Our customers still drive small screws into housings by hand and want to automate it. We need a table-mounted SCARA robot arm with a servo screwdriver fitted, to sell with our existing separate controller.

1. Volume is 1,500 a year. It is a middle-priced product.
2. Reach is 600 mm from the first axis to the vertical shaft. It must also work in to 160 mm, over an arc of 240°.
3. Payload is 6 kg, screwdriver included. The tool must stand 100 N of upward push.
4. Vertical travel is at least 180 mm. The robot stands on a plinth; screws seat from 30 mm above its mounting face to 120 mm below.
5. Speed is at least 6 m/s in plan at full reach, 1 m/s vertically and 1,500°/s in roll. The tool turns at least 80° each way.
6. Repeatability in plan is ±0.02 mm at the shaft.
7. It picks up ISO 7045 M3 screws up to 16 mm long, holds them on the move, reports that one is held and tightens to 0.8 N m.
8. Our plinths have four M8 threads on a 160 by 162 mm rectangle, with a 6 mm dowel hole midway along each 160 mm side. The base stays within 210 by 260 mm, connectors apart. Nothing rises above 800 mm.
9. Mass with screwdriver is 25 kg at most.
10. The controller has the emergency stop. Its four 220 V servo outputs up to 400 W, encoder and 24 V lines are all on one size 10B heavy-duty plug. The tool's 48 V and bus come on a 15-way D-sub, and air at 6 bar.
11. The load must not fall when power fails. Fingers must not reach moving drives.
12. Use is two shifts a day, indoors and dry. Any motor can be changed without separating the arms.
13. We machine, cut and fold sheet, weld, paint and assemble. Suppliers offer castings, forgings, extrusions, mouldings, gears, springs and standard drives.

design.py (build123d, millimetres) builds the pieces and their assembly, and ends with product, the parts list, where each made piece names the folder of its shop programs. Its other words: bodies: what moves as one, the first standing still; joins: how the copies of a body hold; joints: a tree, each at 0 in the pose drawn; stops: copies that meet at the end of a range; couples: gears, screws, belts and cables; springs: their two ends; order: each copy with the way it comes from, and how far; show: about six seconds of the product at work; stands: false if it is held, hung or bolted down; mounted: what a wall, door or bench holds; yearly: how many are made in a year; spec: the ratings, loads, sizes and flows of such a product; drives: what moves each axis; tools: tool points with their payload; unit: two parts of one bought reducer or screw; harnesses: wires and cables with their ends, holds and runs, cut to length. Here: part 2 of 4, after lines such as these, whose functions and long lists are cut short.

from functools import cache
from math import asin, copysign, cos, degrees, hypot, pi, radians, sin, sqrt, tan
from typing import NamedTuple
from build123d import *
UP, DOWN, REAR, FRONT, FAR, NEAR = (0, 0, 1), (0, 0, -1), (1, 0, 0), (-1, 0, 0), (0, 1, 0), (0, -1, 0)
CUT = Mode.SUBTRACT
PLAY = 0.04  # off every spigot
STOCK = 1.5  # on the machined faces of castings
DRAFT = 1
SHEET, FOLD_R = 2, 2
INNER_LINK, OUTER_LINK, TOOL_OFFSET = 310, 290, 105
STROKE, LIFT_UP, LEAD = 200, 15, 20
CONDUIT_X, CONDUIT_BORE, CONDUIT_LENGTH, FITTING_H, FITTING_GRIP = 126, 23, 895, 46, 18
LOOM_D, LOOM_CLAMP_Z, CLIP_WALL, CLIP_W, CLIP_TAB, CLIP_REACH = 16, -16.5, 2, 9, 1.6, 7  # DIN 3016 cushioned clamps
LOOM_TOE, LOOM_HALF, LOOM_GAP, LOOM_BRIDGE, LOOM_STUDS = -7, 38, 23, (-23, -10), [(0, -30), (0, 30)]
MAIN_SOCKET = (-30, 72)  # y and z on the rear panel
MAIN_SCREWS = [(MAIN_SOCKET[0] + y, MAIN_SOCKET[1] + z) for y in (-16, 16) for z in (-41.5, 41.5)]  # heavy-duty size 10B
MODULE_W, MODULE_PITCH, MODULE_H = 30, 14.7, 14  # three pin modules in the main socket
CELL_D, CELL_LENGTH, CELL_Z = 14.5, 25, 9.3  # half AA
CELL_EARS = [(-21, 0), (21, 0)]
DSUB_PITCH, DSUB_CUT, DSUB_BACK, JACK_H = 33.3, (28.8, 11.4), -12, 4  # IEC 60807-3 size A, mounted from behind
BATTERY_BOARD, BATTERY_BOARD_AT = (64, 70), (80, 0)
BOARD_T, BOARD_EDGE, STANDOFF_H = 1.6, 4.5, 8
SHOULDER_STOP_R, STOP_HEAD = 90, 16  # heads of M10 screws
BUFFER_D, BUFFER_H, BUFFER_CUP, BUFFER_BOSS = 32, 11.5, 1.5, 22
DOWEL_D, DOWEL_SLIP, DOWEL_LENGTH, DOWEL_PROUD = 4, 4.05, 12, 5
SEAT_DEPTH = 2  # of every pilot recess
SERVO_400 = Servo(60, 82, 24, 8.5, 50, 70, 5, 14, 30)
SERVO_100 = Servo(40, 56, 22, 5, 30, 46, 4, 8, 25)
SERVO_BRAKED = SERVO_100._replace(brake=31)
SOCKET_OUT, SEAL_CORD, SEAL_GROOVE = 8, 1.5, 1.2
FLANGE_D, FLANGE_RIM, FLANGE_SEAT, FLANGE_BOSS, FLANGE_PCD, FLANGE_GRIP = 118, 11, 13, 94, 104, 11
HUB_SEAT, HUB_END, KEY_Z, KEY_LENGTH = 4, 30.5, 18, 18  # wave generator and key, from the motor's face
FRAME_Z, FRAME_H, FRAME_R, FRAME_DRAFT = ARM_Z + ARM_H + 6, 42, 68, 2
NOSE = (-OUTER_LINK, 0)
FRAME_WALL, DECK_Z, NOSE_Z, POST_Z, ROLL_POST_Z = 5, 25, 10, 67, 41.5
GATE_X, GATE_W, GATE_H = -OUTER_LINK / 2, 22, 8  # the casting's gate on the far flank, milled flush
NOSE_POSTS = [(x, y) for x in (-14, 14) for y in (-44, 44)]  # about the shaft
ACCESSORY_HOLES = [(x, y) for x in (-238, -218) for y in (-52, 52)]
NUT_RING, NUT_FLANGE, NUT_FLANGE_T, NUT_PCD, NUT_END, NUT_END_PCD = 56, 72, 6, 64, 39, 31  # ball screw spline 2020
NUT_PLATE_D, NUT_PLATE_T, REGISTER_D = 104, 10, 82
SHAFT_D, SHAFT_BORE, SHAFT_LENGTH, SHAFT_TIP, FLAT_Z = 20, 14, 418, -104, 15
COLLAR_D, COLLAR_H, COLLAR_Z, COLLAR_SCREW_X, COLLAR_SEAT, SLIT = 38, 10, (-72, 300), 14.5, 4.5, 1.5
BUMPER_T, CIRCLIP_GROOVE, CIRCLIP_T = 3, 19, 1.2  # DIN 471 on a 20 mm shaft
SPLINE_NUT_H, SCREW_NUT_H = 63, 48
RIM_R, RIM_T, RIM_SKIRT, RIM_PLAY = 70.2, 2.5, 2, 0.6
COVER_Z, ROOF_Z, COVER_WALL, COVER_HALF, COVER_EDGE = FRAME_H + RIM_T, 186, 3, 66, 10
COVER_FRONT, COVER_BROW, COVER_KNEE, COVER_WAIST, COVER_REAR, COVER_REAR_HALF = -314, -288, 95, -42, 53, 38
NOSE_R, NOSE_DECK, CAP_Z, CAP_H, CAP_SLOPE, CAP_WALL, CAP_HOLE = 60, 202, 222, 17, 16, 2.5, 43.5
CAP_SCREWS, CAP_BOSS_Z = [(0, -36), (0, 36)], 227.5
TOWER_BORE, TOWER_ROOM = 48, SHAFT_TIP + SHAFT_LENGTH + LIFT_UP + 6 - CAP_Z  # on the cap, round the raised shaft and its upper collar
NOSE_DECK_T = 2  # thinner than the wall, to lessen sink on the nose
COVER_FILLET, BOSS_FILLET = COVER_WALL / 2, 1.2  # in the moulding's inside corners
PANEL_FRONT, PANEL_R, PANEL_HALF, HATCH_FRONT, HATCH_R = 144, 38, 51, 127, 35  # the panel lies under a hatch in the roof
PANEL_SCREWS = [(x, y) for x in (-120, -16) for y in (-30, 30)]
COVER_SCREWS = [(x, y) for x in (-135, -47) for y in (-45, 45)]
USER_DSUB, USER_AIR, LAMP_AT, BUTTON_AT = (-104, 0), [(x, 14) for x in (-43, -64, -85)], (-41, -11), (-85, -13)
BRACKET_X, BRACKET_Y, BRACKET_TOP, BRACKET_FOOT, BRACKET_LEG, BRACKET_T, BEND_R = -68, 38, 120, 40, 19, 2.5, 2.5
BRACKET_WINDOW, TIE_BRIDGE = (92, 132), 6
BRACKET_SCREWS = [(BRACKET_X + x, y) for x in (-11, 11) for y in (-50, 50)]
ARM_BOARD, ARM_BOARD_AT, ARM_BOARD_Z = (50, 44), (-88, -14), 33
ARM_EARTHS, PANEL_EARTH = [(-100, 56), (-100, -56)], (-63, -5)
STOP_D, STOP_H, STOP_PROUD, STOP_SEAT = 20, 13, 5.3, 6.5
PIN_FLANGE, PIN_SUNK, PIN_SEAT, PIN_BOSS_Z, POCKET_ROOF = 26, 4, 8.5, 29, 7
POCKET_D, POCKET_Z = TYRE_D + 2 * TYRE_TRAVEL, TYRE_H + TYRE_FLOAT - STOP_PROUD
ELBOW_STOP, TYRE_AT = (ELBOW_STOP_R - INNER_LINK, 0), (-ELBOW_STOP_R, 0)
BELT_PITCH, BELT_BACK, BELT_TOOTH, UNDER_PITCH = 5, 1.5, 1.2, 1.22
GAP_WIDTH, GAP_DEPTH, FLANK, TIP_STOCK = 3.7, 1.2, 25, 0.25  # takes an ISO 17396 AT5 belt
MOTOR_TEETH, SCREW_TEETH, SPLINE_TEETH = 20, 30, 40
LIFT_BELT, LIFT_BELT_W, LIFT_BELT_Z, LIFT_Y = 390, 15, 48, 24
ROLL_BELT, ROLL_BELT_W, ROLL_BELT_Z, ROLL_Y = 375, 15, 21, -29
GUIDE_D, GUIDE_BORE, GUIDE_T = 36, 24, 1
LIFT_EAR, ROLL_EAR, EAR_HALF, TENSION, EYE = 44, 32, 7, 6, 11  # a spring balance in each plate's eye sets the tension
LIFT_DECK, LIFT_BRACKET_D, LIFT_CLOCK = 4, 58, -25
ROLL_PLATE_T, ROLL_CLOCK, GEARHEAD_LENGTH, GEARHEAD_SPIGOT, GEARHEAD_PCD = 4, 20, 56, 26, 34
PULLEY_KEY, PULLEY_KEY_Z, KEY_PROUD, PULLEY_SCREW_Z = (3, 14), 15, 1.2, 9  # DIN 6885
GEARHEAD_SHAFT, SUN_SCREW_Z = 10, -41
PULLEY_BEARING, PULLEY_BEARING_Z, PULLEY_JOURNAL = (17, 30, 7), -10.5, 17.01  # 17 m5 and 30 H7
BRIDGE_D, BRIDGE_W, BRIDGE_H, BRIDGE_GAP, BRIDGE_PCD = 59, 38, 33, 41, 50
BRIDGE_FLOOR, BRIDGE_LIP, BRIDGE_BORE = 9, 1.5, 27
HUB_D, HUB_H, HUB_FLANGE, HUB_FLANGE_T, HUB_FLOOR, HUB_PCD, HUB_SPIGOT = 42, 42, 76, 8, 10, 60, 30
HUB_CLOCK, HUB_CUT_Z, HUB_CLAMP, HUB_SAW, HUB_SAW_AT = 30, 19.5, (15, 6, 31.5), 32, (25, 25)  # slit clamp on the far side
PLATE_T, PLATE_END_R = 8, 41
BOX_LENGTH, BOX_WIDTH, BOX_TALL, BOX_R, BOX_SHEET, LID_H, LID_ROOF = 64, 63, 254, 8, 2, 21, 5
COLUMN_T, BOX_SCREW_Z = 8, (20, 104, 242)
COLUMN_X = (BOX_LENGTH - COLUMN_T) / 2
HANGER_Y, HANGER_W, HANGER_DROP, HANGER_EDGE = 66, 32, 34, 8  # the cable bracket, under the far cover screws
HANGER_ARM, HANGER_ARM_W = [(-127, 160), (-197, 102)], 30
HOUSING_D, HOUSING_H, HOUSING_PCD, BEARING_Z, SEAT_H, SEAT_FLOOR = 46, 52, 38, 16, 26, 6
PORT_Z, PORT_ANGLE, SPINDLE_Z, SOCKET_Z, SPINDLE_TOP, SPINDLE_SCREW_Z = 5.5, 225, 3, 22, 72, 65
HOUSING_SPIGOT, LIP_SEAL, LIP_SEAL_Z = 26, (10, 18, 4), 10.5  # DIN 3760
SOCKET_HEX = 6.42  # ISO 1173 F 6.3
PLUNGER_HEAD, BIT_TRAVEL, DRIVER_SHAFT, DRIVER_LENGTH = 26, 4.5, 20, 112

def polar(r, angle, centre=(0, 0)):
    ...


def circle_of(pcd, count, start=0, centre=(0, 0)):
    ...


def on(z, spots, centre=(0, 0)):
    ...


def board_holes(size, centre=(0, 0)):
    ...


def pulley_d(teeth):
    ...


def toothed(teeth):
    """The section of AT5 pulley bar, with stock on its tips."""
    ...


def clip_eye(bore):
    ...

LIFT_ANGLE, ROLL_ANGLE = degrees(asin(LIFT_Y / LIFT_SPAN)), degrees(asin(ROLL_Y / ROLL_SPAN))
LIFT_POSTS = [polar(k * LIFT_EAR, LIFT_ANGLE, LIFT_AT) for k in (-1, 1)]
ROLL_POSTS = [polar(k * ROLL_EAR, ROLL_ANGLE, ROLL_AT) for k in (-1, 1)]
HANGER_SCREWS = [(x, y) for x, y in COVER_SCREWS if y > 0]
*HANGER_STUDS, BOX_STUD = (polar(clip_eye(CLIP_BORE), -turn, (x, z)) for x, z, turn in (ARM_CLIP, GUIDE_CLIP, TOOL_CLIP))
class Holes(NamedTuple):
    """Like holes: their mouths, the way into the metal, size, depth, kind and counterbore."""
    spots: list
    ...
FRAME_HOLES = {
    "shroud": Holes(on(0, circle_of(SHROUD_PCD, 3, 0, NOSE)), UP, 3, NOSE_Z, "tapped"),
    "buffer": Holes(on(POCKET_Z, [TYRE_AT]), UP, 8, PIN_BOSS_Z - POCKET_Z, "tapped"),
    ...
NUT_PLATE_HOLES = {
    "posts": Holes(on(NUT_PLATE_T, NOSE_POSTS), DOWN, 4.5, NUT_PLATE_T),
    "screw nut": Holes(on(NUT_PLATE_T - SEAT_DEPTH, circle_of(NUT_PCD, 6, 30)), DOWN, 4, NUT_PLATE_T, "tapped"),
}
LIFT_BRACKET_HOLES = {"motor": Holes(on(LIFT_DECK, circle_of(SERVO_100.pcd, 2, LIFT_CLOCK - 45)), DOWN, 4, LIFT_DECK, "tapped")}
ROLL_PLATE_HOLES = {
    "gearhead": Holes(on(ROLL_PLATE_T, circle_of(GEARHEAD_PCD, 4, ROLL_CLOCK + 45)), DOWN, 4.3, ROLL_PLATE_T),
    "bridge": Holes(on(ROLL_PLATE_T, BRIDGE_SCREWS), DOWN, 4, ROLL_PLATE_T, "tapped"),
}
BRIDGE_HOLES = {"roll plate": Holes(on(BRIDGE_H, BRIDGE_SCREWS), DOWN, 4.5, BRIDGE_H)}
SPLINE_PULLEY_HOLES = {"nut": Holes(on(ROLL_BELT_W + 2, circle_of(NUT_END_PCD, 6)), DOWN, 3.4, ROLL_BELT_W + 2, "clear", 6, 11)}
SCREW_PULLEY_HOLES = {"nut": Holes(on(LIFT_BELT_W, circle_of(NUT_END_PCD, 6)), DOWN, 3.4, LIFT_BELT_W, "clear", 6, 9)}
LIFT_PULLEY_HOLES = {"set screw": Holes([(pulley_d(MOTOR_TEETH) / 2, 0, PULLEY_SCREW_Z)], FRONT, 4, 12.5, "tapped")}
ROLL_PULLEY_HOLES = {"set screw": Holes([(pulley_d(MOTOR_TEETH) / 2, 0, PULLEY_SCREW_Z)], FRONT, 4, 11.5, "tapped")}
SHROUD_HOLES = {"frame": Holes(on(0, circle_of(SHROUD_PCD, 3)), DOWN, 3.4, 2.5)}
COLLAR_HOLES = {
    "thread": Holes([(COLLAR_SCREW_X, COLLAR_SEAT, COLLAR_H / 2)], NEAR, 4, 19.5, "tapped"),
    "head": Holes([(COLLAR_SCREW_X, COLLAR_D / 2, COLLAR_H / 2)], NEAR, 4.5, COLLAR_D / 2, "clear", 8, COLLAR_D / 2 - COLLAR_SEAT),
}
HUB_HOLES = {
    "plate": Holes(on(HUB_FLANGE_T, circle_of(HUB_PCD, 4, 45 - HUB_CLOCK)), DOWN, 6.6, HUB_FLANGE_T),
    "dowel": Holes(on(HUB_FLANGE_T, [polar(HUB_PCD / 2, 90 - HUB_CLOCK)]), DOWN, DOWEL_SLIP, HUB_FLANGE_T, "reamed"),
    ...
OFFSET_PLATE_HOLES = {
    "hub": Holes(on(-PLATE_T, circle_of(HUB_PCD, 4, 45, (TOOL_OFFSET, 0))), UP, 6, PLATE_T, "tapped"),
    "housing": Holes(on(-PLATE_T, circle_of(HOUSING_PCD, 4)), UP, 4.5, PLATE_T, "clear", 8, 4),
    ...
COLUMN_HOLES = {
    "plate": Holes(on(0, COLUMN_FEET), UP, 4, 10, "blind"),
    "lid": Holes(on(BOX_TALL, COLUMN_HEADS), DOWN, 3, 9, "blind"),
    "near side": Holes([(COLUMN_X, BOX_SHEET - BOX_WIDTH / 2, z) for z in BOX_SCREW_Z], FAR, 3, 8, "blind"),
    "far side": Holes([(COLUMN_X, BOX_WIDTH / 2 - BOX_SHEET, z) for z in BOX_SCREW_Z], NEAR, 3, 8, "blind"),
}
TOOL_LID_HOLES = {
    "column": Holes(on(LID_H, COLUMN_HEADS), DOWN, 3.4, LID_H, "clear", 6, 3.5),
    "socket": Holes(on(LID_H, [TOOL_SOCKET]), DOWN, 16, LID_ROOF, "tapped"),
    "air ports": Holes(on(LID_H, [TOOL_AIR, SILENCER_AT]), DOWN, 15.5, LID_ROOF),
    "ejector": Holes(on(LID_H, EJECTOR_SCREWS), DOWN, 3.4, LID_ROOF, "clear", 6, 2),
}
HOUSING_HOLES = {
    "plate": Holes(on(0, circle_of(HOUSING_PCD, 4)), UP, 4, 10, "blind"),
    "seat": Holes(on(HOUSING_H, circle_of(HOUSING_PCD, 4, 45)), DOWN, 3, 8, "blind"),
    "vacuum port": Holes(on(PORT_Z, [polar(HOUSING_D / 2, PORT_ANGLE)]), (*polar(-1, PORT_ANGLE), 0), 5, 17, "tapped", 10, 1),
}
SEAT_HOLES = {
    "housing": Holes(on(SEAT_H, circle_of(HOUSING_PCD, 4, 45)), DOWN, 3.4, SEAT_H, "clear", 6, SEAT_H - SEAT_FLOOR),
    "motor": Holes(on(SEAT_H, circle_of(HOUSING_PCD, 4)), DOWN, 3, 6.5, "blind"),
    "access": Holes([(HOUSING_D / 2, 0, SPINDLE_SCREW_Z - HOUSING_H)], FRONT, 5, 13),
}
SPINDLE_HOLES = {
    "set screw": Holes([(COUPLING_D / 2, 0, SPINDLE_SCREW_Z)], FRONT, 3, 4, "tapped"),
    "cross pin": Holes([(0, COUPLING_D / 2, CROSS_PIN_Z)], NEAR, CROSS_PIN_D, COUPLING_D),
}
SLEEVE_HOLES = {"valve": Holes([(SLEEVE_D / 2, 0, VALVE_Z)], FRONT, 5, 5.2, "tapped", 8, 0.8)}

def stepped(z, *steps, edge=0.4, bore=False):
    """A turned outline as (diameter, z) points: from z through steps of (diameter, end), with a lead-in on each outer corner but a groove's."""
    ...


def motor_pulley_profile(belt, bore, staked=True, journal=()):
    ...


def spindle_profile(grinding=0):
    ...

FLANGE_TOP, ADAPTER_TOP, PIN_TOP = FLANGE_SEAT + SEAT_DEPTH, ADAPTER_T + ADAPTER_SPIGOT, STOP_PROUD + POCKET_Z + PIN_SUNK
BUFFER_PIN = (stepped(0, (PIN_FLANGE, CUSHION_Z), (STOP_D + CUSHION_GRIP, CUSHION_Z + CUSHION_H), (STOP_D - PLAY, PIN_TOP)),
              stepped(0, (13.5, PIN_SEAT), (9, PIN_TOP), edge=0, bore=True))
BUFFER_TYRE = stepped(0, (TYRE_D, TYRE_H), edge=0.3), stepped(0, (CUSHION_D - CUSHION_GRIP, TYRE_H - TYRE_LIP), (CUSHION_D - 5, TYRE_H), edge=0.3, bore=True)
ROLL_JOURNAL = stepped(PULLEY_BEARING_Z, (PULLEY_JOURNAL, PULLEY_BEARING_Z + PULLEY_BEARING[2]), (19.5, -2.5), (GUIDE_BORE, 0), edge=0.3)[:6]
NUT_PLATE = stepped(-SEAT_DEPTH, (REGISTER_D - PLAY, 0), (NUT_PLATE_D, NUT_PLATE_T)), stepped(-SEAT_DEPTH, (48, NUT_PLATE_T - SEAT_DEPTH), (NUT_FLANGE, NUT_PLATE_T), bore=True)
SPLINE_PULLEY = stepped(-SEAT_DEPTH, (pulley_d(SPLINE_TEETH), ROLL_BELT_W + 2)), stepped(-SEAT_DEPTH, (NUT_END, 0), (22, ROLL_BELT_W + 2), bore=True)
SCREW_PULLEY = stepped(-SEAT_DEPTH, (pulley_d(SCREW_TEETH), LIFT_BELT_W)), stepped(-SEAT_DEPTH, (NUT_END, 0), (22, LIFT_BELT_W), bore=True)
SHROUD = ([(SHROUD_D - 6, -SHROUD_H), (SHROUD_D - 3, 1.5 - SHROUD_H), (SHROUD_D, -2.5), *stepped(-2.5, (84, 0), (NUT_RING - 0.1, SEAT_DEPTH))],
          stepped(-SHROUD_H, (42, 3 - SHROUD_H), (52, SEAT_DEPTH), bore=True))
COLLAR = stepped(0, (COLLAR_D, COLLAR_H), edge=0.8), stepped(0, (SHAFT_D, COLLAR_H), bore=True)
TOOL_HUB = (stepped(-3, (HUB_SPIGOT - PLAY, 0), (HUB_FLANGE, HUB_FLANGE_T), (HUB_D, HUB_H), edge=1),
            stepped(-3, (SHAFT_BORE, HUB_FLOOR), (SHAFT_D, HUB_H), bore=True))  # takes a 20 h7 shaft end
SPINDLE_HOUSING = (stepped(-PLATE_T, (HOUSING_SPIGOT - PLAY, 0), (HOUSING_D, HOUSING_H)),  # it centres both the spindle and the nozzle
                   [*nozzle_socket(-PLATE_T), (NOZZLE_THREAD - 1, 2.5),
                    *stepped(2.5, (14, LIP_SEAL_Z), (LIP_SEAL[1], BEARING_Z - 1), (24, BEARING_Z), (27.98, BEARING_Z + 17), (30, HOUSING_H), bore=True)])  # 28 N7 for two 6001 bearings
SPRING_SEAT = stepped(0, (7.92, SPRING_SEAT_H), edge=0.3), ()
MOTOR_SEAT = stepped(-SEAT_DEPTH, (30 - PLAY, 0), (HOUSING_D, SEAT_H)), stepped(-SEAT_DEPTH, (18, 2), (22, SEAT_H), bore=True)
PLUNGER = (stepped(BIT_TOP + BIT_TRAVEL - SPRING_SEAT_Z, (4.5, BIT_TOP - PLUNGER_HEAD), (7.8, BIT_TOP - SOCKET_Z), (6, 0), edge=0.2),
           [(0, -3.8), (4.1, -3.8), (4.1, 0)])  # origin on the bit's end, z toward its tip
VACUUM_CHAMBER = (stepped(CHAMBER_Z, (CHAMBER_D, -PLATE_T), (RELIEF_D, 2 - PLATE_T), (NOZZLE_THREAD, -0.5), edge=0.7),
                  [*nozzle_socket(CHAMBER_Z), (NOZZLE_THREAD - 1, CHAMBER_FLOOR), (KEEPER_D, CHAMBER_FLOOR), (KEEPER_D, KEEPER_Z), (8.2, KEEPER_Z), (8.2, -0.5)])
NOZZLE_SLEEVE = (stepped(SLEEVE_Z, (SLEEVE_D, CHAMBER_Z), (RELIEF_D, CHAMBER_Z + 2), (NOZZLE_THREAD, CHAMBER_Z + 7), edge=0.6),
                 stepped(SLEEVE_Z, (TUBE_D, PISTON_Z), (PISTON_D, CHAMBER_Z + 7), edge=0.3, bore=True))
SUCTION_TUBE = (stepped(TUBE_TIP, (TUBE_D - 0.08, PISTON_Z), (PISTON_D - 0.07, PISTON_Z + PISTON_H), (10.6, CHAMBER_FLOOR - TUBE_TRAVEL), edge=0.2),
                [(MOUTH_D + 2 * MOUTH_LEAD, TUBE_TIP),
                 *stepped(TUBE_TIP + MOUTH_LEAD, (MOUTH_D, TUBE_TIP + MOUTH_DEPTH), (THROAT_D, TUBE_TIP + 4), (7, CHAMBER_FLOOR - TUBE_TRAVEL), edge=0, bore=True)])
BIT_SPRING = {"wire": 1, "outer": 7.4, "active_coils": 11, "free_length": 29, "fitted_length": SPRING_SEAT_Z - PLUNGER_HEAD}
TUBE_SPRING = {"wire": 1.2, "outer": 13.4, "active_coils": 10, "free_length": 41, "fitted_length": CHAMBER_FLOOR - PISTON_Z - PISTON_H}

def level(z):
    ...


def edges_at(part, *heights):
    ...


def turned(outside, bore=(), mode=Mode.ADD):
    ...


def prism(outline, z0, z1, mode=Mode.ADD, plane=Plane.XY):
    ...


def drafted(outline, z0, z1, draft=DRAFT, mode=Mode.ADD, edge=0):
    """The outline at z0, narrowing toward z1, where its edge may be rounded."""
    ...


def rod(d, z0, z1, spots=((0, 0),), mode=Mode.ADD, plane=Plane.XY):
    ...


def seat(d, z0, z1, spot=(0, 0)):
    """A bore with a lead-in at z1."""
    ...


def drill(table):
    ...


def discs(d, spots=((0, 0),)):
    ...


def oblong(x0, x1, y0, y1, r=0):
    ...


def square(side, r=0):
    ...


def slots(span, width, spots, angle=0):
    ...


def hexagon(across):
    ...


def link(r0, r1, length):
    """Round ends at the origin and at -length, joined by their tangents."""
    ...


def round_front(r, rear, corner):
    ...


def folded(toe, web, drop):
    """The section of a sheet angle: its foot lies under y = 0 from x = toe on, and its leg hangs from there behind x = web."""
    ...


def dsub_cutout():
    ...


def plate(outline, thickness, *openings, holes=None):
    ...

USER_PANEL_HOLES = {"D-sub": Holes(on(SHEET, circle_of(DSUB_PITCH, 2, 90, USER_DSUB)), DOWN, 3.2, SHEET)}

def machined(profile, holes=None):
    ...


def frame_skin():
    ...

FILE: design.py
@cache
def frame_casting():
    """A tub with seats for the elbow and the spline nut, and posts for the drives"""
    floor = FRAME_WALL - 1
    with BuildPart() as room:
        drafted(link(FRAME_R - FRAME_WALL, FRAME_R - FRAME_WALL, OUTER_LINK), FRAME_H, FRAME_WALL, FRAME_DRAFT, edge=3)
        drafted(discs(132), 0, DECK_Z - 1, FRAME_DRAFT, CUT)
        drafted(discs(16, [(-26, -60), (-26, 60)]), 0, DECK_Z - 1, FRAME_DRAFT, CUT)
        drafted(discs(POCKET_D + 2 * FRAME_WALL + 1, [TYRE_AT]), 0, POCKET_Z + POCKET_ROOF, FRAME_DRAFT, CUT, 2)
        drafted(discs(FLANGE_D), DECK_Z - 1, DECK_Z + STOCK, FRAME_DRAFT, CUT)
        drafted(discs(88, [NOSE]), 0, NOSE_Z - 2, FRAME_DRAFT, CUT, 2)
        drafted(discs(NUT_FLANGE + 1, [NOSE]), NOSE_Z - 2, NOSE_Z + STOCK, FRAME_DRAFT, CUT)
    with BuildPart() as part:
        add(frame_skin())
        add(room.part, mode=CUT)
        drafted(Pos(*NOSE) * discs(14, NOSE_POSTS), floor, POST_Z + STOCK)
        drafted(slots(2 * EAR_HALF, 13, LIFT_POSTS, LIFT_ANGLE + 90), floor, POST_Z + STOCK)
        drafted(slots(2 * EAR_HALF, 12, ROLL_POSTS, ROLL_ANGLE + 90), floor, ROLL_POST_Z + STOCK)
        drafted(discs(12, BRACKET_SCREWS), floor, DECK_Z + STOCK, FRAME_DRAFT)
        drafted(slots(4, 12, [(x, y + copysign(2, y)) for x, y in ARM_EARTHS], 90), floor, DECK_Z + STOCK, FRAME_DRAFT)
        drafted(discs(9, board_holes(ARM_BOARD, ARM_BOARD_AT)), floor, ARM_BOARD_Z + STOCK, FRAME_DRAFT)
        drafted(discs(11, ACCESSORY_HOLES), floor, 13, FRAME_DRAFT)
        drafted(discs(STOP_D + 7, [TYRE_AT]), floor, PIN_BOSS_Z, FRAME_DRAFT)
    return part.part


def make_outer_frame():
    with BuildPart() as part:
        add(frame_casting())
        prism(oblong(GATE_X - GATE_W / 2, GATE_X + GATE_W / 2, FRAME_R - 2, FRAME_R), FRAME_H - GATE_H, FRAME_H)
        split(bisect_by=level(POST_Z), keep=Keep.BOTTOM)
        prism(slots(2 * EAR_HALF, 16, ROLL_POSTS, ROLL_ANGLE + 90), ROLL_POST_Z, ROLL_POST_Z + 2 * STOCK, CUT)
        rod(12, DECK_Z, FRAME_H, [*BRACKET_SCREWS, *ARM_EARTHS], CUT)
        rod(12, ARM_BOARD_Z, FRAME_H, board_holes(ARM_BOARD, ARM_BOARD_AT), CUT)
        rod(POCKET_D, 0, POCKET_Z, [TYRE_AT], CUT)
        seat(STOP_D, POCKET_Z + PIN_SUNK, POCKET_Z, TYRE_AT)
        seat(FLANGE_BOSS, 0, DECK_Z)
        rod(FLANGE_D + 2, DECK_Z, FRAME_H, mode=CUT)
        seat(NUT_RING, 0, NOSE_Z, NOSE)
        rod(NUT_FLANGE + 3, NOSE_Z, FRAME_H, [NOSE], CUT)
        rod(REGISTER_D, POST_Z - SEAT_DEPTH - 0.5, POST_Z, [NOSE], CUT)
        drill(FRAME_HOLES)
    return part.part


def make_buffer_pin():
    """Pilots in the frame; its flange carries the urethane ring"""
    return machined(BUFFER_PIN)


def make_buffer_tyre():
    """Hangs on the urethane ring by its lip"""
    return machined(BUFFER_TYRE)


def make_nut_plate():
    return machined(NUT_PLATE, NUT_PLATE_HOLES)


def make_shroud():
    return machined(SHROUD, SHROUD_HOLES)


def make_stop_collar():
    with BuildPart() as part:
        turned(*COLLAR)
        drill(COLLAR_HOLES)
        prism(oblong(0, COLLAR_D, -SLIT / 2, SLIT / 2), 0, COLLAR_H, CUT)
    return part.part


def pulley(profile, teeth, holes):
    with BuildPart() as part:
        turned(*profile)
        with BuildSketch():
            Polygon(*toothed(teeth), align=None)
        extrude(amount=pulley_d(teeth), both=True, mode=Mode.INTERSECT)
        drill(holes)
    return part.part


def make_spline_pulley():
    return pulley(SPLINE_PULLEY, SPLINE_TEETH, SPLINE_PULLEY_HOLES)


def make_screw_pulley():
    return pulley(SCREW_PULLEY, SCREW_TEETH, SCREW_PULLEY_HOLES)


def keyway_depth(bore):
    return bore / 2 + KEY_PROUD + 0.2


def motor_pulley(belt, bore, holes, staked, journal=()):
    with BuildPart() as part:
        add(pulley(motor_pulley_profile(belt, bore, staked, journal), MOTOR_TEETH, holes))
        prism(oblong(0, keyway_depth(bore), -PULLEY_KEY[0] / 2, PULLEY_KEY[0] / 2), PULLEY_BEARING_Z, belt + 3, CUT)
    return part.part


def make_lift_pulley(staked=True):
    return motor_pulley(LIFT_BELT_W, SERVO_100.shaft, LIFT_PULLEY_HOLES, staked)


def make_roll_pulley(staked=True):
    return motor_pulley(ROLL_BELT_W, GEARHEAD_SHAFT, ROLL_PULLEY_HOLES, staked, ROLL_JOURNAL)


def make_guide_ring():
    return plate(discs(GUIDE_D), GUIDE_T, discs(GUIDE_BORE))


def ear_spots(ear):
    return [(x, y) for x in (-ear, ear) for y in (-EAR_HALF, EAR_HALF)]


def lift_deck_outline():
    with BuildSketch() as outline:
        Circle(LIFT_BRACKET_D / 2)
        add(oblong(-LIFT_EAR - 10, LIFT_EAR + EYE + 7, -15, 15))
        fillet([v for v in outline.vertices() if abs(v.Y) > 1], 7)
    return outline.sketch


def make_lift_bracket():
    return plate(lift_deck_outline(), LIFT_DECK, discs(SERVO_100.spigot + 0.2), slots(TENSION, 4.5, ear_spots(LIFT_EAR)), discs(5, [(LIFT_EAR + EYE, 0)]),
                 holes=LIFT_BRACKET_HOLES)


def make_roll_plate():
    return plate(oblong(-ROLL_EAR - 10, ROLL_EAR + EYE + 7, -22, 22, 20) + discs(BRIDGE_D), ROLL_PLATE_T, discs(GEARHEAD_SPIGOT + 0.2),
                 slots(TENSION, 4.5, ear_spots(ROLL_EAR)), discs(5, [(ROLL_EAR + EYE, 0)]), holes=ROLL_PLATE_HOLES)


def bridge_outline():
    with BuildSketch() as outline:
        Circle(BRIDGE_D / 2)
        Rectangle(BRIDGE_W, 2 * BRIDGE_D, mode=Mode.INTERSECT)
    return outline.sketch


def make_bearing_bridge():
    """Straddles the roll belt and slides with the roll plate. The bearing centres it, and floats endwise in it"""
    with BuildPart() as part:
        prism(bridge_outline(), 0, BRIDGE_H)
        prism(oblong(-BRIDGE_W, BRIDGE_W, -BRIDGE_GAP / 2, BRIDGE_GAP / 2), BRIDGE_FLOOR, BRIDGE_H, CUT)
        seat(PULLEY_BEARING[1], BRIDGE_LIP, BRIDGE_FLOOR)
        rod(BRIDGE_BORE, 0, BRIDGE_LIP, mode=CUT)
        drill(BRIDGE_HOLES)
    return part.part


PANEL_Z = ROOF_Z - COVER_WALL
BRACKET_H = PANEL_Z - SHEET - DECK_Z
BRACKET_NUTS = [(x - BRACKET_X, y) for x, y in PANEL_SCREWS if y > 0]
BRACKET_FEET = [(x - BRACKET_X, y) for x, y in BRACKET_SCREWS if y > 0]
BRACKET_HOLES = {"nuts": Holes(on(BRACKET_H, BRACKET_NUTS), DOWN, 5.4, BRACKET_T)}


def bracket_web(low, high):
    """The bracket seen from the side, from height low to high, with its window and a bridge for a cable tie."""
    side = [(BRACKET_FOOT / 2, low), (BRACKET_FOOT / 2, 60), (BRACKET_TOP / 2, BRACKET_H - 20), (BRACKET_TOP / 2, high)]
    with BuildSketch() as outline:
        Polygon(*side, *[(-x, z) for x, z in side[::-1]], align=None)
        add(oblong(-16, 16, *BRACKET_WINDOW, 8), mode=CUT)
        add(slots(5, 3, [(0, BRACKET_WINDOW[0] - TIE_BRIDGE - 1.5)]), mode=CUT)
    return outline.sketch


def make_panel_bracket():
    """A Z of sheet that carries the user panel and the cover"""
    inner, outer, top = BRACKET_Y, BRACKET_Y + BRACKET_T, BRACKET_H
    with BuildPart() as part:
        with BuildSketch(Plane.YZ) as section:
            Polygon((inner, 0), (inner + BRACKET_LEG, 0), (inner + BRACKET_LEG, BRACKET_T), (outer, BRACKET_T), (outer, top),
                    (outer - BRACKET_LEG + 2, top), (outer - BRACKET_LEG + 2, top - BRACKET_T), (inner, top - BRACKET_T), align=None)
            for corner, r in (((inner, 0), BEND_R + BRACKET_T), ((outer, top), BEND_R + BRACKET_T), ((outer, BRACKET_T), BEND_R), ((inner, top - BRACKET_T), BEND_R)):
                fillet(section.vertices().sort_by_distance((*corner, 0))[0], r)
        extrude(amount=BRACKET_TOP, both=True)
        extrude(Plane.XZ * bracket_web(-1, top + 1), 2 * outer, both=True, mode=Mode.INTERSECT)
        drill(BRACKET_HOLES)
        rod(4.5, 0, BRACKET_T, BRACKET_FEET, CUT)
    return part.part


def make_user_panel():
    """Stays on its brackets, with all its wiring, when the cover is lifted."""
    outline = Rot(0, 0, 180) * round_front(PANEL_R, PANEL_FRONT, 8) + oblong(-PANEL_FRONT, -PANEL_R, -PANEL_HALF, PANEL_HALF, 8)
    return plate(outline, SHEET, discs(4.5, PANEL_SCREWS), discs(5.4, COVER_SCREWS), discs(32.4), discs(16.3, [LAMP_AT]),
                 discs(12.3, [*USER_AIR, BUTTON_AT]), discs(4, [*LOOM_STUDS, PANEL_EARTH]), Pos(*USER_DSUB) * Rot(0, 0, 90) * dsub_cutout(), holes=USER_PANEL_HOLES)


def hanger_outline(reach):
    """The cable bracket from above, with its tongue out to y = reach."""
    (front, y), (rear, _) = HANGER_SCREWS
    with BuildSketch() as outline:
        add(oblong(front - HANGER_EDGE, rear + HANGER_EDGE, y - HANGER_EDGE, y + HANGER_EDGE, 4))
        add(oblong(front - HANGER_EDGE, front - HANGER_EDGE + HANGER_W, y, reach))
        add(discs(4.5, HANGER_SCREWS), mode=CUT)
    return outline.sketch


def hanger_arm():
    """The cable bracket's arm to the guide clip, from the side."""
    with BuildSketch() as outline:
        SlotCenterPoint(sum(map(Vector, HANGER_ARM)) / 2, HANGER_ARM[0], HANGER_ARM_W)
    return outline.sketch


def make_cable_bracket():
    """Leads the pull of the screwdriver's cable into the user panel, and holds up its loop"""
    with BuildPart() as part:
        prism(Pos(0, ROOF_Z + SHEET) * folded(0, HANGER_Y, HANGER_DROP), -OUTER_LINK, 0, plane=Plane.YZ)
        prism(hanger_outline(HANGER_Y + 2 * SHEET), 0, ROOF_Z + 2 * SHEET, Mode.INTERSECT)
        prism(hanger_arm(), -HANGER_Y - SHEET, -HANGER_Y, plane=Plane.XZ)
        rod(4, -HANGER_Y - SHEET, -HANGER_Y, HANGER_STUDS, CUT, Plane.XZ)
    return part.part


def cover_plan(inset, front):
    half = [(front - inset, -COVER_HALF), (COVER_WAIST, -COVER_HALF), (COVER_REAR, -COVER_REAR_HALF)]
    with BuildSketch() as outline:
        Polygon(*half, *[(x, -y) for x, y in half[::-1]], align=None)
        if inset:
            offset(amount=-inset, kind=Kind.INTERSECTION)
        fillet(outline.vertices().group_by(Axis.X)[1], 100 - inset)
        fillet(outline.vertices().group_by(Axis.X)[-1], 30 - inset)
    return outline.sketch


def cover_body(inset, nose_top):
    """The flanks with their swept front edges, and the round nose between them."""
    front, roof, rear = COVER_FRONT + inset, ROOF_Z - inset, COVER_REAR + 10
    knee, brow = (front + (COVER_KNEE - COVER_Z) * tan(radians(DRAFT)), COVER_KNEE), (COVER_BROW + inset, roof)
    with BuildPart() as part:
        drafted(cover_plan(inset, COVER_FRONT - 20), COVER_Z, ROOF_Z + 5)
        with BuildSketch(Plane.XZ) as side:
            with BuildLine():
                Polyline(brow, (rear, roof), (rear, COVER_Z), (front, COVER_Z), knee)
                TangentArc(knee, brow, tangent=polar(1, 90 - DRAFT))
            make_face()
            fillet(side.vertices().sort_by_distance((*brow, 0))[0], 25 - inset)
        extrude(amount=2 * COVER_HALF, both=True, mode=Mode.INTERSECT)
        fillet([e for e in part.edges() if e.center().Z > COVER_Z + 1 and (e.center().Z > roof - 0.1 if e.center().X > -200 else abs(e.center().Y) > 30)], COVER_EDGE - inset)
        drafted(Pos(*NOSE) * Rot(0, 0, 180) * discs(2 * (NOSE_R - inset)), COVER_Z, nose_top)
        curves = [e for e in part.edges() if e.geom_type != GeomType.LINE and COVER_Z + 1 < e.center().Z < ROOF_Z + 1]
        seam = [e for e in curves if abs(hypot(e.center().X - NOSE[0], e.center().Y) + inset - nose_r(e.center().Z)) < 0.05]
        fillet(seam, COVER_FILLET + inset)
    return part.part


def cap_plane(x, z):
    return Plane((x, 0, z), z_dir=(-sin(radians(CAP_SLOPE)), 0, cos(radians(CAP_SLOPE))))


def nose_r(z):
    return NOSE_R - (z - COVER_Z) * tan(radians(DRAFT))


@cache
def cover_skin():
    top = CAP_Z + 25
    with BuildPart() as part:
        add(cover_body(0, top))
        split(bisect_by=cap_plane(NOSE[0], CAP_Z), keep=Keep.BOTTOM)
        drafted(discs(2 * (nose_r(top) - 1.8), [NOSE]), top, NOSE_DECK, mode=CUT)
        drafted(Pos(*NOSE) * discs(15, CAP_SCREWS), NOSE_DECK, CAP_BOSS_Z, edge=CAP_WALL)
        fillet(edges_at(part, NOSE_DECK), COVER_FILLET)
    return part.part


@cache
def cover_room():
    with BuildPart() as part:
        add(cover_body(COVER_WALL, NOSE_DECK - NOSE_DECK_T))
        drafted(Pos(*NOSE) * discs(10, CAP_SCREWS), NOSE_DECK - NOSE_DECK_T, CAP_BOSS_Z - CAP_WALL, edge=BOSS_FILLET)
        fillet(edges_at(part, NOSE_DECK - NOSE_DECK_T), COVER_FILLET)
        drafted(Rot(0, 0, 180) * round_front(HATCH_R, HATCH_FRONT, 5), PANEL_Z, ROOF_Z)
        rod(5.2, PANEL_Z, ROOF_Z, COVER_SCREWS)
        drafted(discs(CAP_HOLE, [NOSE]), NOSE_DECK - NOSE_DECK_T, NOSE_DECK)
        prism(Pos(*NOSE) * discs(3.8, CAP_SCREWS), CAP_BOSS_Z - CAP_WALL, CAP_BOSS_Z)
    return part.part


def make_cover():
    with BuildPart() as part:
        add(cover_skin())
        add(cover_room(), mode=CUT)
    return part.part


def cap_dome(inset):
    """Origin on the shaft, in the sloping seam."""
    with BuildPart() as part:
        drafted(discs(2 * (nose_r(CAP_Z - 30) - inset)), -30, 50)
        split(bisect_by=cap_plane(0, CAP_H - inset), keep=Keep.BOTTOM)
        fillet(part.faces().sort_by(Axis.Z)[-1].edges(), 11 - inset)
        split(bisect_by=cap_plane(0, 0))
    return part.part


@cache
def cap_bosses():
    with BuildPart() as part:
        drafted(discs(7.4, CAP_SCREWS), CAP_H - 1.3, CAP_BOSS_Z - CAP_Z)
        drafted(discs(2.9, CAP_SCREWS), CAP_BOSS_Z - CAP_Z, CAP_BOSS_Z - CAP_Z + 8, 0.6, CUT)
    return part.part


def make_cap():
    """Its closed tower keeps fingers off the shaft's top and the upper collar"""
    with BuildPart() as part:
        add(cap_dome(0))
        drafted(discs(TOWER_BORE + 2 * CAP_WALL), CAP_H / 2, TOWER_ROOM + CAP_WALL, edge=4)
        add(cap_dome(CAP_WALL), mode=CUT)
        add(cap_bosses())
        drafted(discs(TOWER_BORE), 0, TOWER_ROOM, mode=CUT, edge=4 - CAP_WALL)
    return part.part


def cover_foot(inset):
    with BuildSketch() as outline:
        add(cover_plan(inset, COVER_FRONT + COVER_EDGE + inset))
        add(discs(2 * (NOSE_R - inset), [NOSE]))
    return outline.sketch


@cache
def rim_skin():
    with BuildPart() as part:
        drafted(link(RIM_R, RIM_R, OUTER_LINK), FRAME_H - RIM_SKIRT, COVER_Z, edge=1.5)
        prism(cover_foot(COVER_WALL + 0.4), COVER_Z, COVER_Z + 2.5)  # locates the cover
        prism(cover_foot(COVER_WALL + 2.2), COVER_Z, COVER_Z + 2.5, CUT)
    return part.part


@cache
def rim_room():
    with BuildPart() as part:
        prism(link(FRAME_R + RIM_PLAY, FRAME_R + RIM_PLAY, OUTER_LINK), FRAME_H - RIM_SKIRT, FRAME_H)
        prism(cover_foot(COVER_WALL + 2.8), FRAME_H, COVER_Z)
    return part.part


def make_rim():
    """The ledge between the frame and the narrower cover."""
    with BuildPart() as part:
        add(rim_skin())
        add(rim_room(), mode=CUT)
    return part.part


def board(size):
    return plate(oblong(-size[0] / 2, size[0] / 2, -size[1] / 2, size[1] / 2), BOARD_T, discs(3.2, board_holes(size)))


def make_battery_board():
    return board(BATTERY_BOARD)


def make_arm_board():
    return board(ARM_BOARD)

# Screwdriver

def make_tool_hub():
    """Two saw cuts free the jaws that clamp the shaft; a set screw on its flat clocks the tool."""
    with BuildPart() as part:
        turned(*TOOL_HUB)
        drill(HUB_HOLES)
        prism(oblong(0, HUB_D, -HUB_D, HUB_D), HUB_CUT_Z, HUB_CUT_Z + SLIT, CUT)
        prism(slots(HUB_H, HUB_SAW, [(HUB_SAW_AT[0], HUB_SAW_AT[1] + HUB_H / 2)], 90), -SLIT / 2, SLIT / 2, CUT, Plane.XZ)
    return part.part


def box_outline(inset=0, rear=BOX_LENGTH / 2):
    with BuildSketch() as outline:
        add(oblong(inset - BOX_LENGTH / 2, rear, inset - BOX_WIDTH / 2, BOX_WIDTH / 2 - inset))
        fillet(outline.vertices().group_by(Axis.X)[0], BOX_R - inset)
    return outline.sketch


def offset_plate_outline():
    with BuildSketch() as outline:
        add(box_outline(rear=TOOL_OFFSET))
        add(discs(2 * PLATE_END_R, [(TOOL_OFFSET, 0)]))
        fillet([v for v in outline.vertices() if 0 < v.X < TOOL_OFFSET], 60)
    return outline.sketch


def make_offset_plate():
    with BuildPart() as part:
        prism(offset_plate_outline(), -PLATE_T, 0)
        seat(HUB_SPIGOT, -PLATE_T, 0, (TOOL_OFFSET, 0))
        seat(HOUSING_SPIGOT, -PLATE_T, 0)
        drill(OFFSET_PLATE_HOLES)
    return part.part


def make_tool_column():
    return plate(oblong(BOX_LENGTH / 2 - COLUMN_T, BOX_LENGTH / 2, BOX_SHEET - BOX_WIDTH / 2, BOX_WIDTH / 2 - BOX_SHEET), BOX_TALL, holes=COLUMN_HOLES)


def make_tool_box():
    with BuildPart() as part:
        prism(box_outline(), 0, BOX_TALL - 0.5)
        prism(box_outline(BOX_SHEET), 0, BOX_TALL, CUT)
        rod(3.4, -BOX_WIDTH, BOX_WIDTH, [(COLUMN_X, z) for z in BOX_SCREW_Z], CUT, Plane.XZ)
        rod(4, -BOX_WIDTH, 0, [BOX_STUD], CUT, Plane.XZ)
    return part.part


def lid_pocket():
    return oblong(4 - BOX_LENGTH / 2, BOX_LENGTH / 2 - COLUMN_T - 1, 4 - BOX_WIDTH / 2, BOX_WIDTH / 2 - 4, 7)


def make_tool_lid():
    with BuildPart() as part:
        prism(box_outline(), 0, LID_H)
        chamfer(part.edges().group_by(Axis.Z)[-1], 1)
        prism(lid_pocket(), 0, LID_H - LID_ROOF, CUT)
        drill(TOOL_LID_HOLES)
    return part.part


def make_spindle_housing():
    return machined(SPINDLE_HOUSING, HOUSING_HOLES)


def make_motor_seat():
    return machined(MOTOR_SEAT, SEAT_HOLES)


def make_spindle():
    """Couples the motor to the bit, which slides in its hexagon"""
    with BuildPart() as part:
        turned(*spindle_profile())
        prism(hexagon(SOCKET_HEX), SPINDLE_Z, SOCKET_Z, CUT)
        drill(SPINDLE_HOLES)
    return part.part


def make_plunger():
    """Keeps the bit spring's preload and holds the bit up by a magnet; a worn bit pulls out once the nozzle is unscrewed"""
    return machined(PLUNGER)


def make_spring_seat():
    """Set in retaining compound, it seals the spindle's bore, and passes the bit's thrust by the cross pin to the thrust bearing"""
    return machined(SPRING_SEAT)


def make_vacuum_chamber():
    return machined(VACUUM_CHAMBER)


def make_nozzle_sleeve():
    return machined(NOZZLE_SLEEVE, SLEEVE_HOLES)


def make_suction_tube():
    return machined(SUCTION_TUBE)


@cache
def make_ring(bore, d, height):
    return machined(([(d, 0), (d, height)], [(bore, 0), (bore, height)]))


def make_bit_spring():
    return make_ring(BIT_SPRING["outer"] - 2 * BIT_SPRING["wire"], BIT_SPRING["outer"], BIT_SPRING["fitted_length"])


def make_tube_spring():
    return make_ring(TUBE_SPRING["outer"] - 2 * TUBE_SPRING["wire"], TUBE_SPRING["outer"], TUBE_SPRING["fitted_length"])


# Bought units. A motor's origin is its mounting face, with the shaft along +z and the sockets toward +x.

def servo_outline(side):
    with BuildSketch() as outline:
        Rectangle(side, side)
        with GridLocations(side, side, 2, 2):
            RectangleRounded(0.28 * side + 5, 0.28 * side + 5, 4, mode=CUT)
    return outline.sketch


def socket_z(servo):
    """Heights of the power, the encoder and the brake socket."""
    return 10 - servo.length, -servo.length - servo.brake - servo.encoder / 2, -servo.length - servo.brake / 2


def socket(servo, z, width):
    mouth = servo.side / 2 + SOCKET_OUT
    prism(oblong(servo.side / 2 - 1, mouth, -8, 8), z - 6, z + 6)
    prism(oblong(mouth - 6.5, mouth, -width / 2, width / 2), z - 3.7, z + 3.7, CUT)


@cache
def make_stator(servo):
    pilot = 3 if servo.side > 40 else 2.5
    with BuildPart() as part:
        prism(square(servo.side, 3), -servo.flange, 0)
        prism(servo_outline(servo.side), -servo.length, -servo.flange)
        turned([(servo.spigot - PLAY, 0), (servo.spigot - PLAY, pilot - 0.3), (servo.spigot - 0.6, pilot)])
        turned([(0.55 * servo.side, 5 - servo.length), (0.55 * servo.side, -10)], mode=CUT)
        rod(servo.shaft + 3.05, -servo.length, 3, mode=CUT)
        rod(servo.screw + 0.5, -servo.flange, 0, circle_of(servo.pcd, 4 if servo.side > 40 else 2, 45), CUT)
        socket(servo, socket_z(servo)[0], 7.4)
    return part.part


@cache
def make_rotor(servo):
    journal, magnets, keyed, tail = servo.shaft + 3, 0.55 * servo.side - 1, servo.shaft > 10, -servo.length - servo.brake
    with BuildPart() as part:
        turned(stepped(tail - 9, (0.5 * servo.side, tail - 7), (journal, 5.1 - servo.length), (magnets, -10.1),
                       (journal, HUB_SEAT if keyed else 2), (servo.shaft - 0.02, servo.shaft_length)))
        if keyed:
            prism(slots(KEY_LENGTH - 5, 5, [(0, KEY_Z)], 90), servo.shaft / 2 - 3, servo.shaft, CUT, Plane.YZ)
            rod(4, servo.shaft_length - 13, servo.shaft_length, mode=CUT)
        elif servo.brake:
            pulley_key(servo.shaft, CUT)
            prism(square(14, 3), -servo.length - 10, -servo.length - 3)
        else:
            prism(oblong(servo.shaft / 2 - 0.5, servo.shaft, -4, 4), 8, servo.shaft_length, CUT)
    return part.part


@cache
def make_encoder(servo):
    tail = -servo.length - servo.brake
    with BuildPart() as part:
        prism(servo_outline(servo.side), tail - servo.encoder, tail)
        rod(0.7 * servo.side, tail + 3 - servo.encoder, tail, mode=CUT)
        socket(servo, socket_z(servo)[1], 10.4)
    return part.part


def make_key():
    with BuildPart() as part:
        prism(slots(KEY_LENGTH - 5, 5, [(0, KEY_Z)], 90), 4, 9, plane=Plane.YZ)
    return part.part


def pulley_key(shaft, mode):
    (width, length), top = PULLEY_KEY, shaft / 2 + KEY_PROUD
    prism(slots(length - width, width, [(0, PULLEY_KEY_Z)], 90), top - width, top, mode, Plane.YZ)


def make_lift_key():
    with BuildPart() as part:
        pulley_key(SERVO_100.shaft, Mode.ADD)
    return part.part


def make_roll_key():
    with BuildPart() as part:
        pulley_key(GEARHEAD_SHAFT, Mode.ADD)
    return part.part


def raceway(unit, half, mode):
    """The crossed rollers' diamond section."""
    z = unit.height - 3 - unit.ring_h / 2.5
    turned([(unit.spline_d, z - half), (unit.spline_d + 2 * half, z), (unit.spline_d, z + half)], [(unit.spline_d - 2 * half, z)], mode)


def make_circular_spline(unit):
    top = unit.height - 4
    with BuildPart() as part:
        turned(stepped(0, (unit.spline_d - PLAY, top)), stepped(0, (unit.gear_d + 1.6, 13), (unit.gear_d + 5, top), edge=0.2, bore=True))
        raceway(unit, 3.5, CUT)
        add(make_ring(unit.spline_seal - 0.6, unit.spline_seal + 3.6, SEAL_GROOVE), mode=CUT)
        rod(unit.screw, 0, 11, circle_of(*unit.spline_holes), CUT)
    return part.part


def make_flexspline(unit):
    """The hat with the outer race that is clamped to its brim."""
    low, brim = unit.height - unit.ring_h, unit.height - 3
    with BuildPart() as part:
        turned(stepped(low, (unit.d - PLAY, unit.height)),
               [(unit.spline_d + 0.6, low), (unit.spline_d + 0.6, brim), (unit.gear_d + 1.5, brim), (unit.gear_d + 1.5, 1), (unit.gear_d, 1),
                (unit.gear_d, brim + 1), (unit.spline_d, brim + 1), (unit.spline_d, unit.height)])
        raceway(unit, 3.5, CUT)
        with Locations((0, 0, unit.height - SEAL_GROOVE)):
            add(make_ring(unit.ring_seal - 0.6, unit.ring_seal + 3.6, SEAL_GROOVE), mode=CUT)
        rod(unit.screw + 0.5, low, unit.height, circle_of(unit.ring_pcd, 12), CUT)
    return part.part


def make_rollers(unit):
    with BuildPart() as part:
        raceway(unit, 3.47, Mode.ADD)
    return part.part


def make_wave_generator(unit, adapter=0):
    """The elliptical cam and its bearing at their mean diameter"""
    cam = adapter + FLANGE_TOP
    with BuildPart() as part:
        turned(stepped(HUB_SEAT, (26, HUB_END)), stepped(HUB_SEAT, (SERVO_400.shaft, HUB_END), bore=True))
        turned(stepped(cam, (unit.gear_d - 0.06, cam + 10)), [(24, cam), (24, cam + 10)])
        prism(oblong(0, 9.3, -2.5, 2.5), HUB_SEAT, HUB_END, CUT)  # DIN 6885 keyway
    return part.part


def make_o_ring(bore, cord=SEAL_CORD):
    with BuildPart() as part:
        Torus((bore + cord) / 2, cord / 2)
    return part.part


SPLINE_GROOVES = circle_of(SHAFT_D + 1.4, 3, 60)
SPLINE_NUT_Z, SCREW_NUT_Z = ROLL_BELT_Z - NOSE_Z, POST_Z + NUT_PLATE_T - SEAT_DEPTH - (LIFT_BELT_Z + LIFT_BELT_W - 1)  # pulley faces, from the flanges


def make_spline_shaft():
    """Origin at the tip. All grooves run out at the top, where the nuts go on. The screw groove has a vee section"""
    first, clip = 45, COLLAR_Z[1] + COLLAR_H - SHAFT_TIP
    with BuildPart() as groove:
        with BuildLine() as turn:
            Helix(LEAD, LEAD, SHAFT_D / 2)
        with BuildSketch(Plane.XZ):
            Polygon((SHAFT_D / 2 - 1.1, 0), (SHAFT_D / 2 + 0.5, -2), (SHAFT_D / 2 + 0.5, 2), align=None)
        sweep(path=turn.line, is_frenet=True)
    with BuildPart() as part:
        turned(stepped(0, (SHAFT_D - 0.02, SHAFT_LENGTH), edge=0.6), [(SHAFT_BORE, 0), (SHAFT_BORE, SHAFT_LENGTH)])
        rod(3, first - 12, SHAFT_LENGTH, SPLINE_GROOVES, CUT)
        for z in range(first, SHAFT_LENGTH, LEAD):
            add(Pos(0, 0, z) * Rot(0, 0, 20) * groove.part, mode=CUT)
        add(Pos(0, 0, clip) * make_ring(CIRCLIP_GROOVE, SHAFT_D + 2, CIRCLIP_T + 0.1), mode=CUT)
        prism(Rot(0, 0, HUB_CLOCK) * oblong(-SHAFT_D, 1 - SHAFT_D / 2, -6, 6), FLAT_Z - 5, FLAT_Z + 5, CUT)
        with Locations(Rot(0, 0, HUB_CLOCK) * Plane((0, SHAFT_D / 2, FLAT_Z), z_dir=NEAR).location):
            Cone(1.5, 0, 1.5, align=(Align.CENTER, Align.CENTER, Align.MIN), mode=CUT)
    return part.part


def make_circlip():  # backs the upper collar
    return plate(discs(23.2, [(0, -0.5)]) + oblong(-5.5, 5.5, 8, 13.5, 2), CIRCLIP_T, discs(CIRCLIP_GROOVE), oblong(-0.8, 0.8, 0, 14), discs(2, [(-3, 11.3), (3, 11.3)]))


def make_nut_bearing(low, high):
    """The flanged outer ring round a rotary nut; origin under the flange"""
    with BuildPart() as part:
        rod(NUT_RING - PLAY, low, high)
        turned(stepped(0, (NUT_FLANGE - PLAY, NUT_FLANGE_T)))
        turned(stepped(low, (43.1, low + 4), (48.06, high - 4), (43.1, high), edge=0), mode=CUT)
        rod(4.5, 0, NUT_FLANGE_T, circle_of(NUT_PCD, 6, 30), CUT)
    return part.part


def make_spline_nut():
    with BuildPart() as part:
        turned(stepped(SPLINE_NUT_Z - SPLINE_NUT_H, (35, -7.5), (43, -3.47), (48, 1.97), (43, 6), (NUT_END - PLAY, SPLINE_NUT_Z)))
        prism(discs(SHAFT_D + 0.04) - discs(2.92, SPLINE_GROOVES), SPLINE_NUT_Z - SPLINE_NUT_H, SPLINE_NUT_Z, CUT)
        rod(3, SPLINE_NUT_Z - 8, SPLINE_NUT_Z, circle_of(NUT_END_PCD, 6), CUT)
    return part.part


def make_screw_nut():
    top = SCREW_NUT_H - SCREW_NUT_Z
    with BuildPart() as part:
        turned(stepped(-SCREW_NUT_Z, (NUT_END - PLAY, 0), (43, 4.03), (48, 13.97), (43, 18), (NUT_END, top)), stepped(-SCREW_NUT_Z, (SHAFT_D + 0.06, top), bore=True))
        rod(3, -SCREW_NUT_Z, 8 - SCREW_NUT_Z, circle_of(NUT_END_PCD, 6), CUT)
    return part.part


def make_belt(teeth, span, width):
    """Origin on the motor pulley. Teeth are drawn on the free spans only"""
    small, large = pulley_d(MOTOR_TEETH) / 2, pulley_d(teeth) / 2
    lean = degrees(asin((large - small) / span))
    with BuildPart() as part:
        with BuildSketch():
            add(link(small + BELT_BACK, large + BELT_BACK, span))
            add(link(small, large, span), mode=CUT)
            for side in (-1, 1):
                with Locations(*[Rot(0, 0, -side * lean) * Pos(-x, side * (small + 0.1)) * Rot(0, 0, 90 + 90 * side) for x in range(10, int(span) - 12, BELT_PITCH)]):
                    Trapezoid(GAP_WIDTH, BELT_TOOTH + 0.1, 90 - FLANK, align=(Align.CENTER, Align.MIN))
        extrude(amount=width)
    return part.part


def make_gearhead():
    with BuildPart() as part:
        turned(stepped(-33, (40, 0), (GEARHEAD_SPIGOT - PLAY, 2)))
        prism(square(SERVO_100.side, 3), -GEARHEAD_LENGTH, -32)
        turned(stepped(-GEARHEAD_LENGTH, (SERVO_100.spigot, 3 - GEARHEAD_LENGTH), (20.06, -32), (10, -28), (30.06, -14), (12.06, 2), edge=0), mode=CUT)
        rod(4, -8, 0, circle_of(GEARHEAD_PCD, 4, 45), CUT)
        rod(4, -GEARHEAD_LENGTH, 10 - GEARHEAD_LENGTH, circle_of(SERVO_100.pcd, 2, 45), CUT)
        rod(6, 0, 20, [(0, SUN_SCREW_Z)], CUT, Plane.YZ)
    return part.part


def make_gearhead_sun():
    with BuildPart() as part:
        turned(stepped(5 - GEARHEAD_LENGTH, (20, -32.05), (9.6, -28.1), (5, -19)))
        rod(SERVO_100.shaft, -GEARHEAD_LENGTH, SERVO_100.shaft_length + 0.5 - GEARHEAD_LENGTH, mode=CUT)
        rod(4, 0, 10, [(0, SUN_SCREW_Z)], CUT, Plane.YZ)
    return part.part


def make_gearhead_carrier():
    with BuildPart() as part:
        turned(stepped(-27.95, (30, -14.05), (12, 3), (GEARHEAD_SHAFT - 0.02, 23)))
        rod(5.1, -28, -18, mode=CUT)
        pulley_key(GEARHEAD_SHAFT, CUT)
    return part.part


def make_brake():
    """The lift motor's own, between its stator and its encoder"""
    servo = SERVO_BRAKED
    with BuildPart() as part:
        prism(servo_outline(servo.side), -servo.length - servo.brake, -servo.length)
        turned(stepped(-servo.length - servo.brake, (18, -servo.length - 8), (32.2, -servo.length - 5), (18, -servo.length), edge=0), mode=CUT)
        socket(servo, socket_z(servo)[2], 4.4)
    return part.part


def make_brake_disc():  # on a square of the motor's shaft
    with BuildPart() as part:
        prism(discs(32) - square(14, 3), -SERVO_BRAKED.length - 7.95, -SERVO_BRAKED.length - 5.05)
    return part.part


def make_buffer():
    """A solid tyre round its screw's head"""
    return machined((stepped(0, (BUFFER_D, BUFFER_H)), stepped(0, (10.5, BUFFER_CUP), (STOP_HEAD + 0.2, BUFFER_H), edge=0, bore=True)))


def make_dowel():
    return machined((stepped(0, (DOWEL_D, DOWEL_LENGTH)), ()))


def make_conduit_fitting():
    """Origin on the panel's outer face, as for all panel parts."""
    with BuildPart() as part:
        turned(stepped(-11, (32, 0), (36, 14), (42, 37), (37, FITTING_H), edge=1.5))
        prism(hexagon(38), 0, 8)
        rod(3, 14, 37, circle_of(43, 12, 15), CUT)
        turned(stepped(-11, (25, 2), (30, FITTING_H), bore=True), mode=CUT)
    return part.part


@cache
def make_nut(d, across, height):
    return plate(hexagon(across), height, discs(d))


def make_main_socket():
    """Heavy-duty bulkhead housing with two latches and a frame for three modules."""
    with BuildPart() as part:
        prism(oblong(-21.5, 21.5, -46.5, 46.5, 4), 0, 4)
        prism(oblong(-21.5, 21.5, -36.5, 36.5, 4), 4, 24)
        prism(oblong(-18, 18, -33, 33, 2), 14, 24, CUT)
        prism(oblong(-17, 17, -32, 32, 2), -14, 0)
        for end in (-1, 1):
            with BuildSketch(Plane.YZ):
                Polygon(*[(end * y, z) for y, z in ((20, 9), (41, 9), (43, 26), (34, 45), (24, 45), (30, 28))][::end], align=None)
            extrude(amount=25, both=True)
        prism(oblong(-21.5, 21.5, -45, 45), 24, 39, CUT)
        prism(oblong(-18, 18, -33, 33, 2), 14, 24, CUT)
        prism(oblong(-MODULE_W / 2, MODULE_W / 2, -1.5 * MODULE_PITCH, 1.5 * MODULE_PITCH), -MODULE_H, MODULE_H, CUT)
        rod(8, 4, 45, [(y - MAIN_SOCKET[0], z - MAIN_SOCKET[1]) for y, z in MAIN_SCREWS], CUT)
        rod(4.5, 0, 4, [(y - MAIN_SOCKET[0], z - MAIN_SOCKET[1]) for y, z in MAIN_SCREWS], CUT)
    return part.part


def make_pin_module(d, *rows):
    """Crimped pins, so many in each row, numbered row by row; the controller's live cable has the shrouded contacts"""
    with BuildPart() as part:
        prism(oblong(-MODULE_W / 2, MODULE_W / 2, -MODULE_PITCH / 2, MODULE_PITCH / 2, 1), -MODULE_H, MODULE_H)
        rod(d, MODULE_H, MODULE_H + 8, [((i - (count - 1) / 2) * 27 / max(rows), (j - (len(rows) - 1) / 2) * 12 / len(rows))
                                        for j, count in enumerate(rows) for i in range(count)])
    return part.part


def dsub_shell(play=0):
    with BuildSketch() as outline:
        Trapezoid(25 + play, 8 + play, 80)
        fillet(outline.vertices(), 2)
    return outline.sketch


def make_dsub_socket():
    with BuildPart() as part:
        prism(oblong(-19.6, 19.6, -6.3, 6.3, 1), 0, 1)
        prism(dsub_shell(), 1, 7)
        prism(oblong(-13.75, 13.75, -5.35, 5.35, 2), DSUB_BACK + SHEET + 1, 0)
        rod(3.2, 0, 1, circle_of(DSUB_PITCH, 2), CUT)
        rod(1.1, 3, 7, [(1.37 * k, 1.42 if k % 2 == 0 else -1.42) for k in range(-7, 8)], CUT)
    return part.part


def make_dsub_plug():
    with BuildPart() as part:
        with BuildSketch(Plane.XZ):
            Polygon((-13.5, 6), (13.5, 6), (13.5, 26), (6, 42), (-6, 42), (-13.5, 26), align=None)
        extrude(amount=7, both=True)
        prism(oblong(-19.6, 19.6, -7, 7, 1), 6, 13)
        prism(dsub_shell(1.2), 1.5, 6)
        prism(dsub_shell(0.1), 1.5, 7.2, CUT)
        rod(3.2, 6, 13, circle_of(DSUB_PITCH, 2), CUT)
    return part.part


def make_jack_post():
    with BuildPart() as part:
        prism(Rot(0, 0, 90) * hexagon(4.8), 0, JACK_H)
        rod(3, -6.5, 0)
        rod(3, 0.4, JACK_H, mode=CUT)
    return part.part


def make_air_union(hose):
    with BuildPart() as part:
        turned(stepped(-16, (10, -12), (12, 9), (10, 13)))
        prism(hexagon(14), 0, 4)
        turned(stepped(-16, (hose, -4), (hose - 1.5, 1), (hose, 13), edge=0), mode=CUT)
    return part.part


def make_cushioned_clamp(bore):
    """Origin on its mounting face; the cable runs along x, and the eye lies toward +y"""
    centre = [(0, bore / 2 + CLIP_WALL)]
    with BuildPart() as part:
        prism(oblong(-CLIP_W / 2, CLIP_W / 2, -1, clip_eye(bore) + CLIP_W / 2), 0, CLIP_TAB)
        rod(bore + 2 * CLIP_WALL - 0.2, -CLIP_W / 2, CLIP_W / 2, centre, plane=Plane.YZ)
        rod(bore, -CLIP_W / 2, CLIP_W / 2, centre, CUT, Plane.YZ)
        rod(4.3, 0, CLIP_TAB, [(0, clip_eye(bore))], CUT)
    return part.part


def make_lip_seal():  # its lip faces the bearings, so that the vacuum presses it on
    bore, d, high = LIP_SEAL
    return machined(([(d - 0.6, 0), (d, 0.5), (d, high)], [(bore + 2, 0), (bore - 0.2, high - 1), (bore + 1.4, high - 0.4), (bore + 3, 1.2), (d - 2.4, 1.2), (d - 2.4, high)]))


def make_cell_holder():
    with BuildPart() as part:
        prism(oblong(-17, 17, -8.5, 8.5, 1), 0, CELL_Z + 2.5)
        prism(oblong(-24.5, 24.5, -4, 4, 3), 0, 2)
        rod(3.2, 0, 2, CELL_EARS, CUT)
        rod(CELL_D + 0.04, -CELL_LENGTH / 2, CELL_LENGTH / 2, [(0, CELL_Z)], CUT, Plane.YZ)
    return part.part


def make_cell():
    with BuildPart() as part:
        rod(CELL_D, -CELL_LENGTH / 2, CELL_LENGTH / 2, [(0, CELL_Z)], plane=Plane.YZ)
    return part.part


def make_lamp():
    with BuildPart() as part:
        rod(27, 0, 19)
        fillet(part.edges().group_by(Axis.Z)[-1], 8)
        turned(stepped(-18, (13, -10), (16, 0), edge=0))
    return part.part


def make_button():
    return machined((stepped(-16, (10, -8), (12, 0), (14, 2), (9, 4), edge=0.3), ()))


def make_clinch_nut():
    return machined((stepped(-0.9, (5.4, 0), (7.9, 2), edge=0), [(4, -0.9), (4, 2)]))


def make_tool_socket():
    return machined((stepped(-12, (13, -6), (16, 0), (22, 9), (17, 18)), ()))


def make_tool_plug():
    return machined(([(11, -52), (15, -42), (19, -36), (21, -18), (21, 0)], [(0, -10), (17, -10), (17, 0)]))


def make_driver_motor():
    with BuildPart() as part:
        turned(stepped(-DRIVER_LENGTH, (28, -92), (31, -5), (HOUSING_D, 0), (22 - PLAY, 2)))
        turned(stepped(-88, (18, -10), (8.05, 2), edge=0), mode=CUT)
        rod(3.4, -5, 0, circle_of(HOUSING_PCD, 4), CUT)
    return part.part
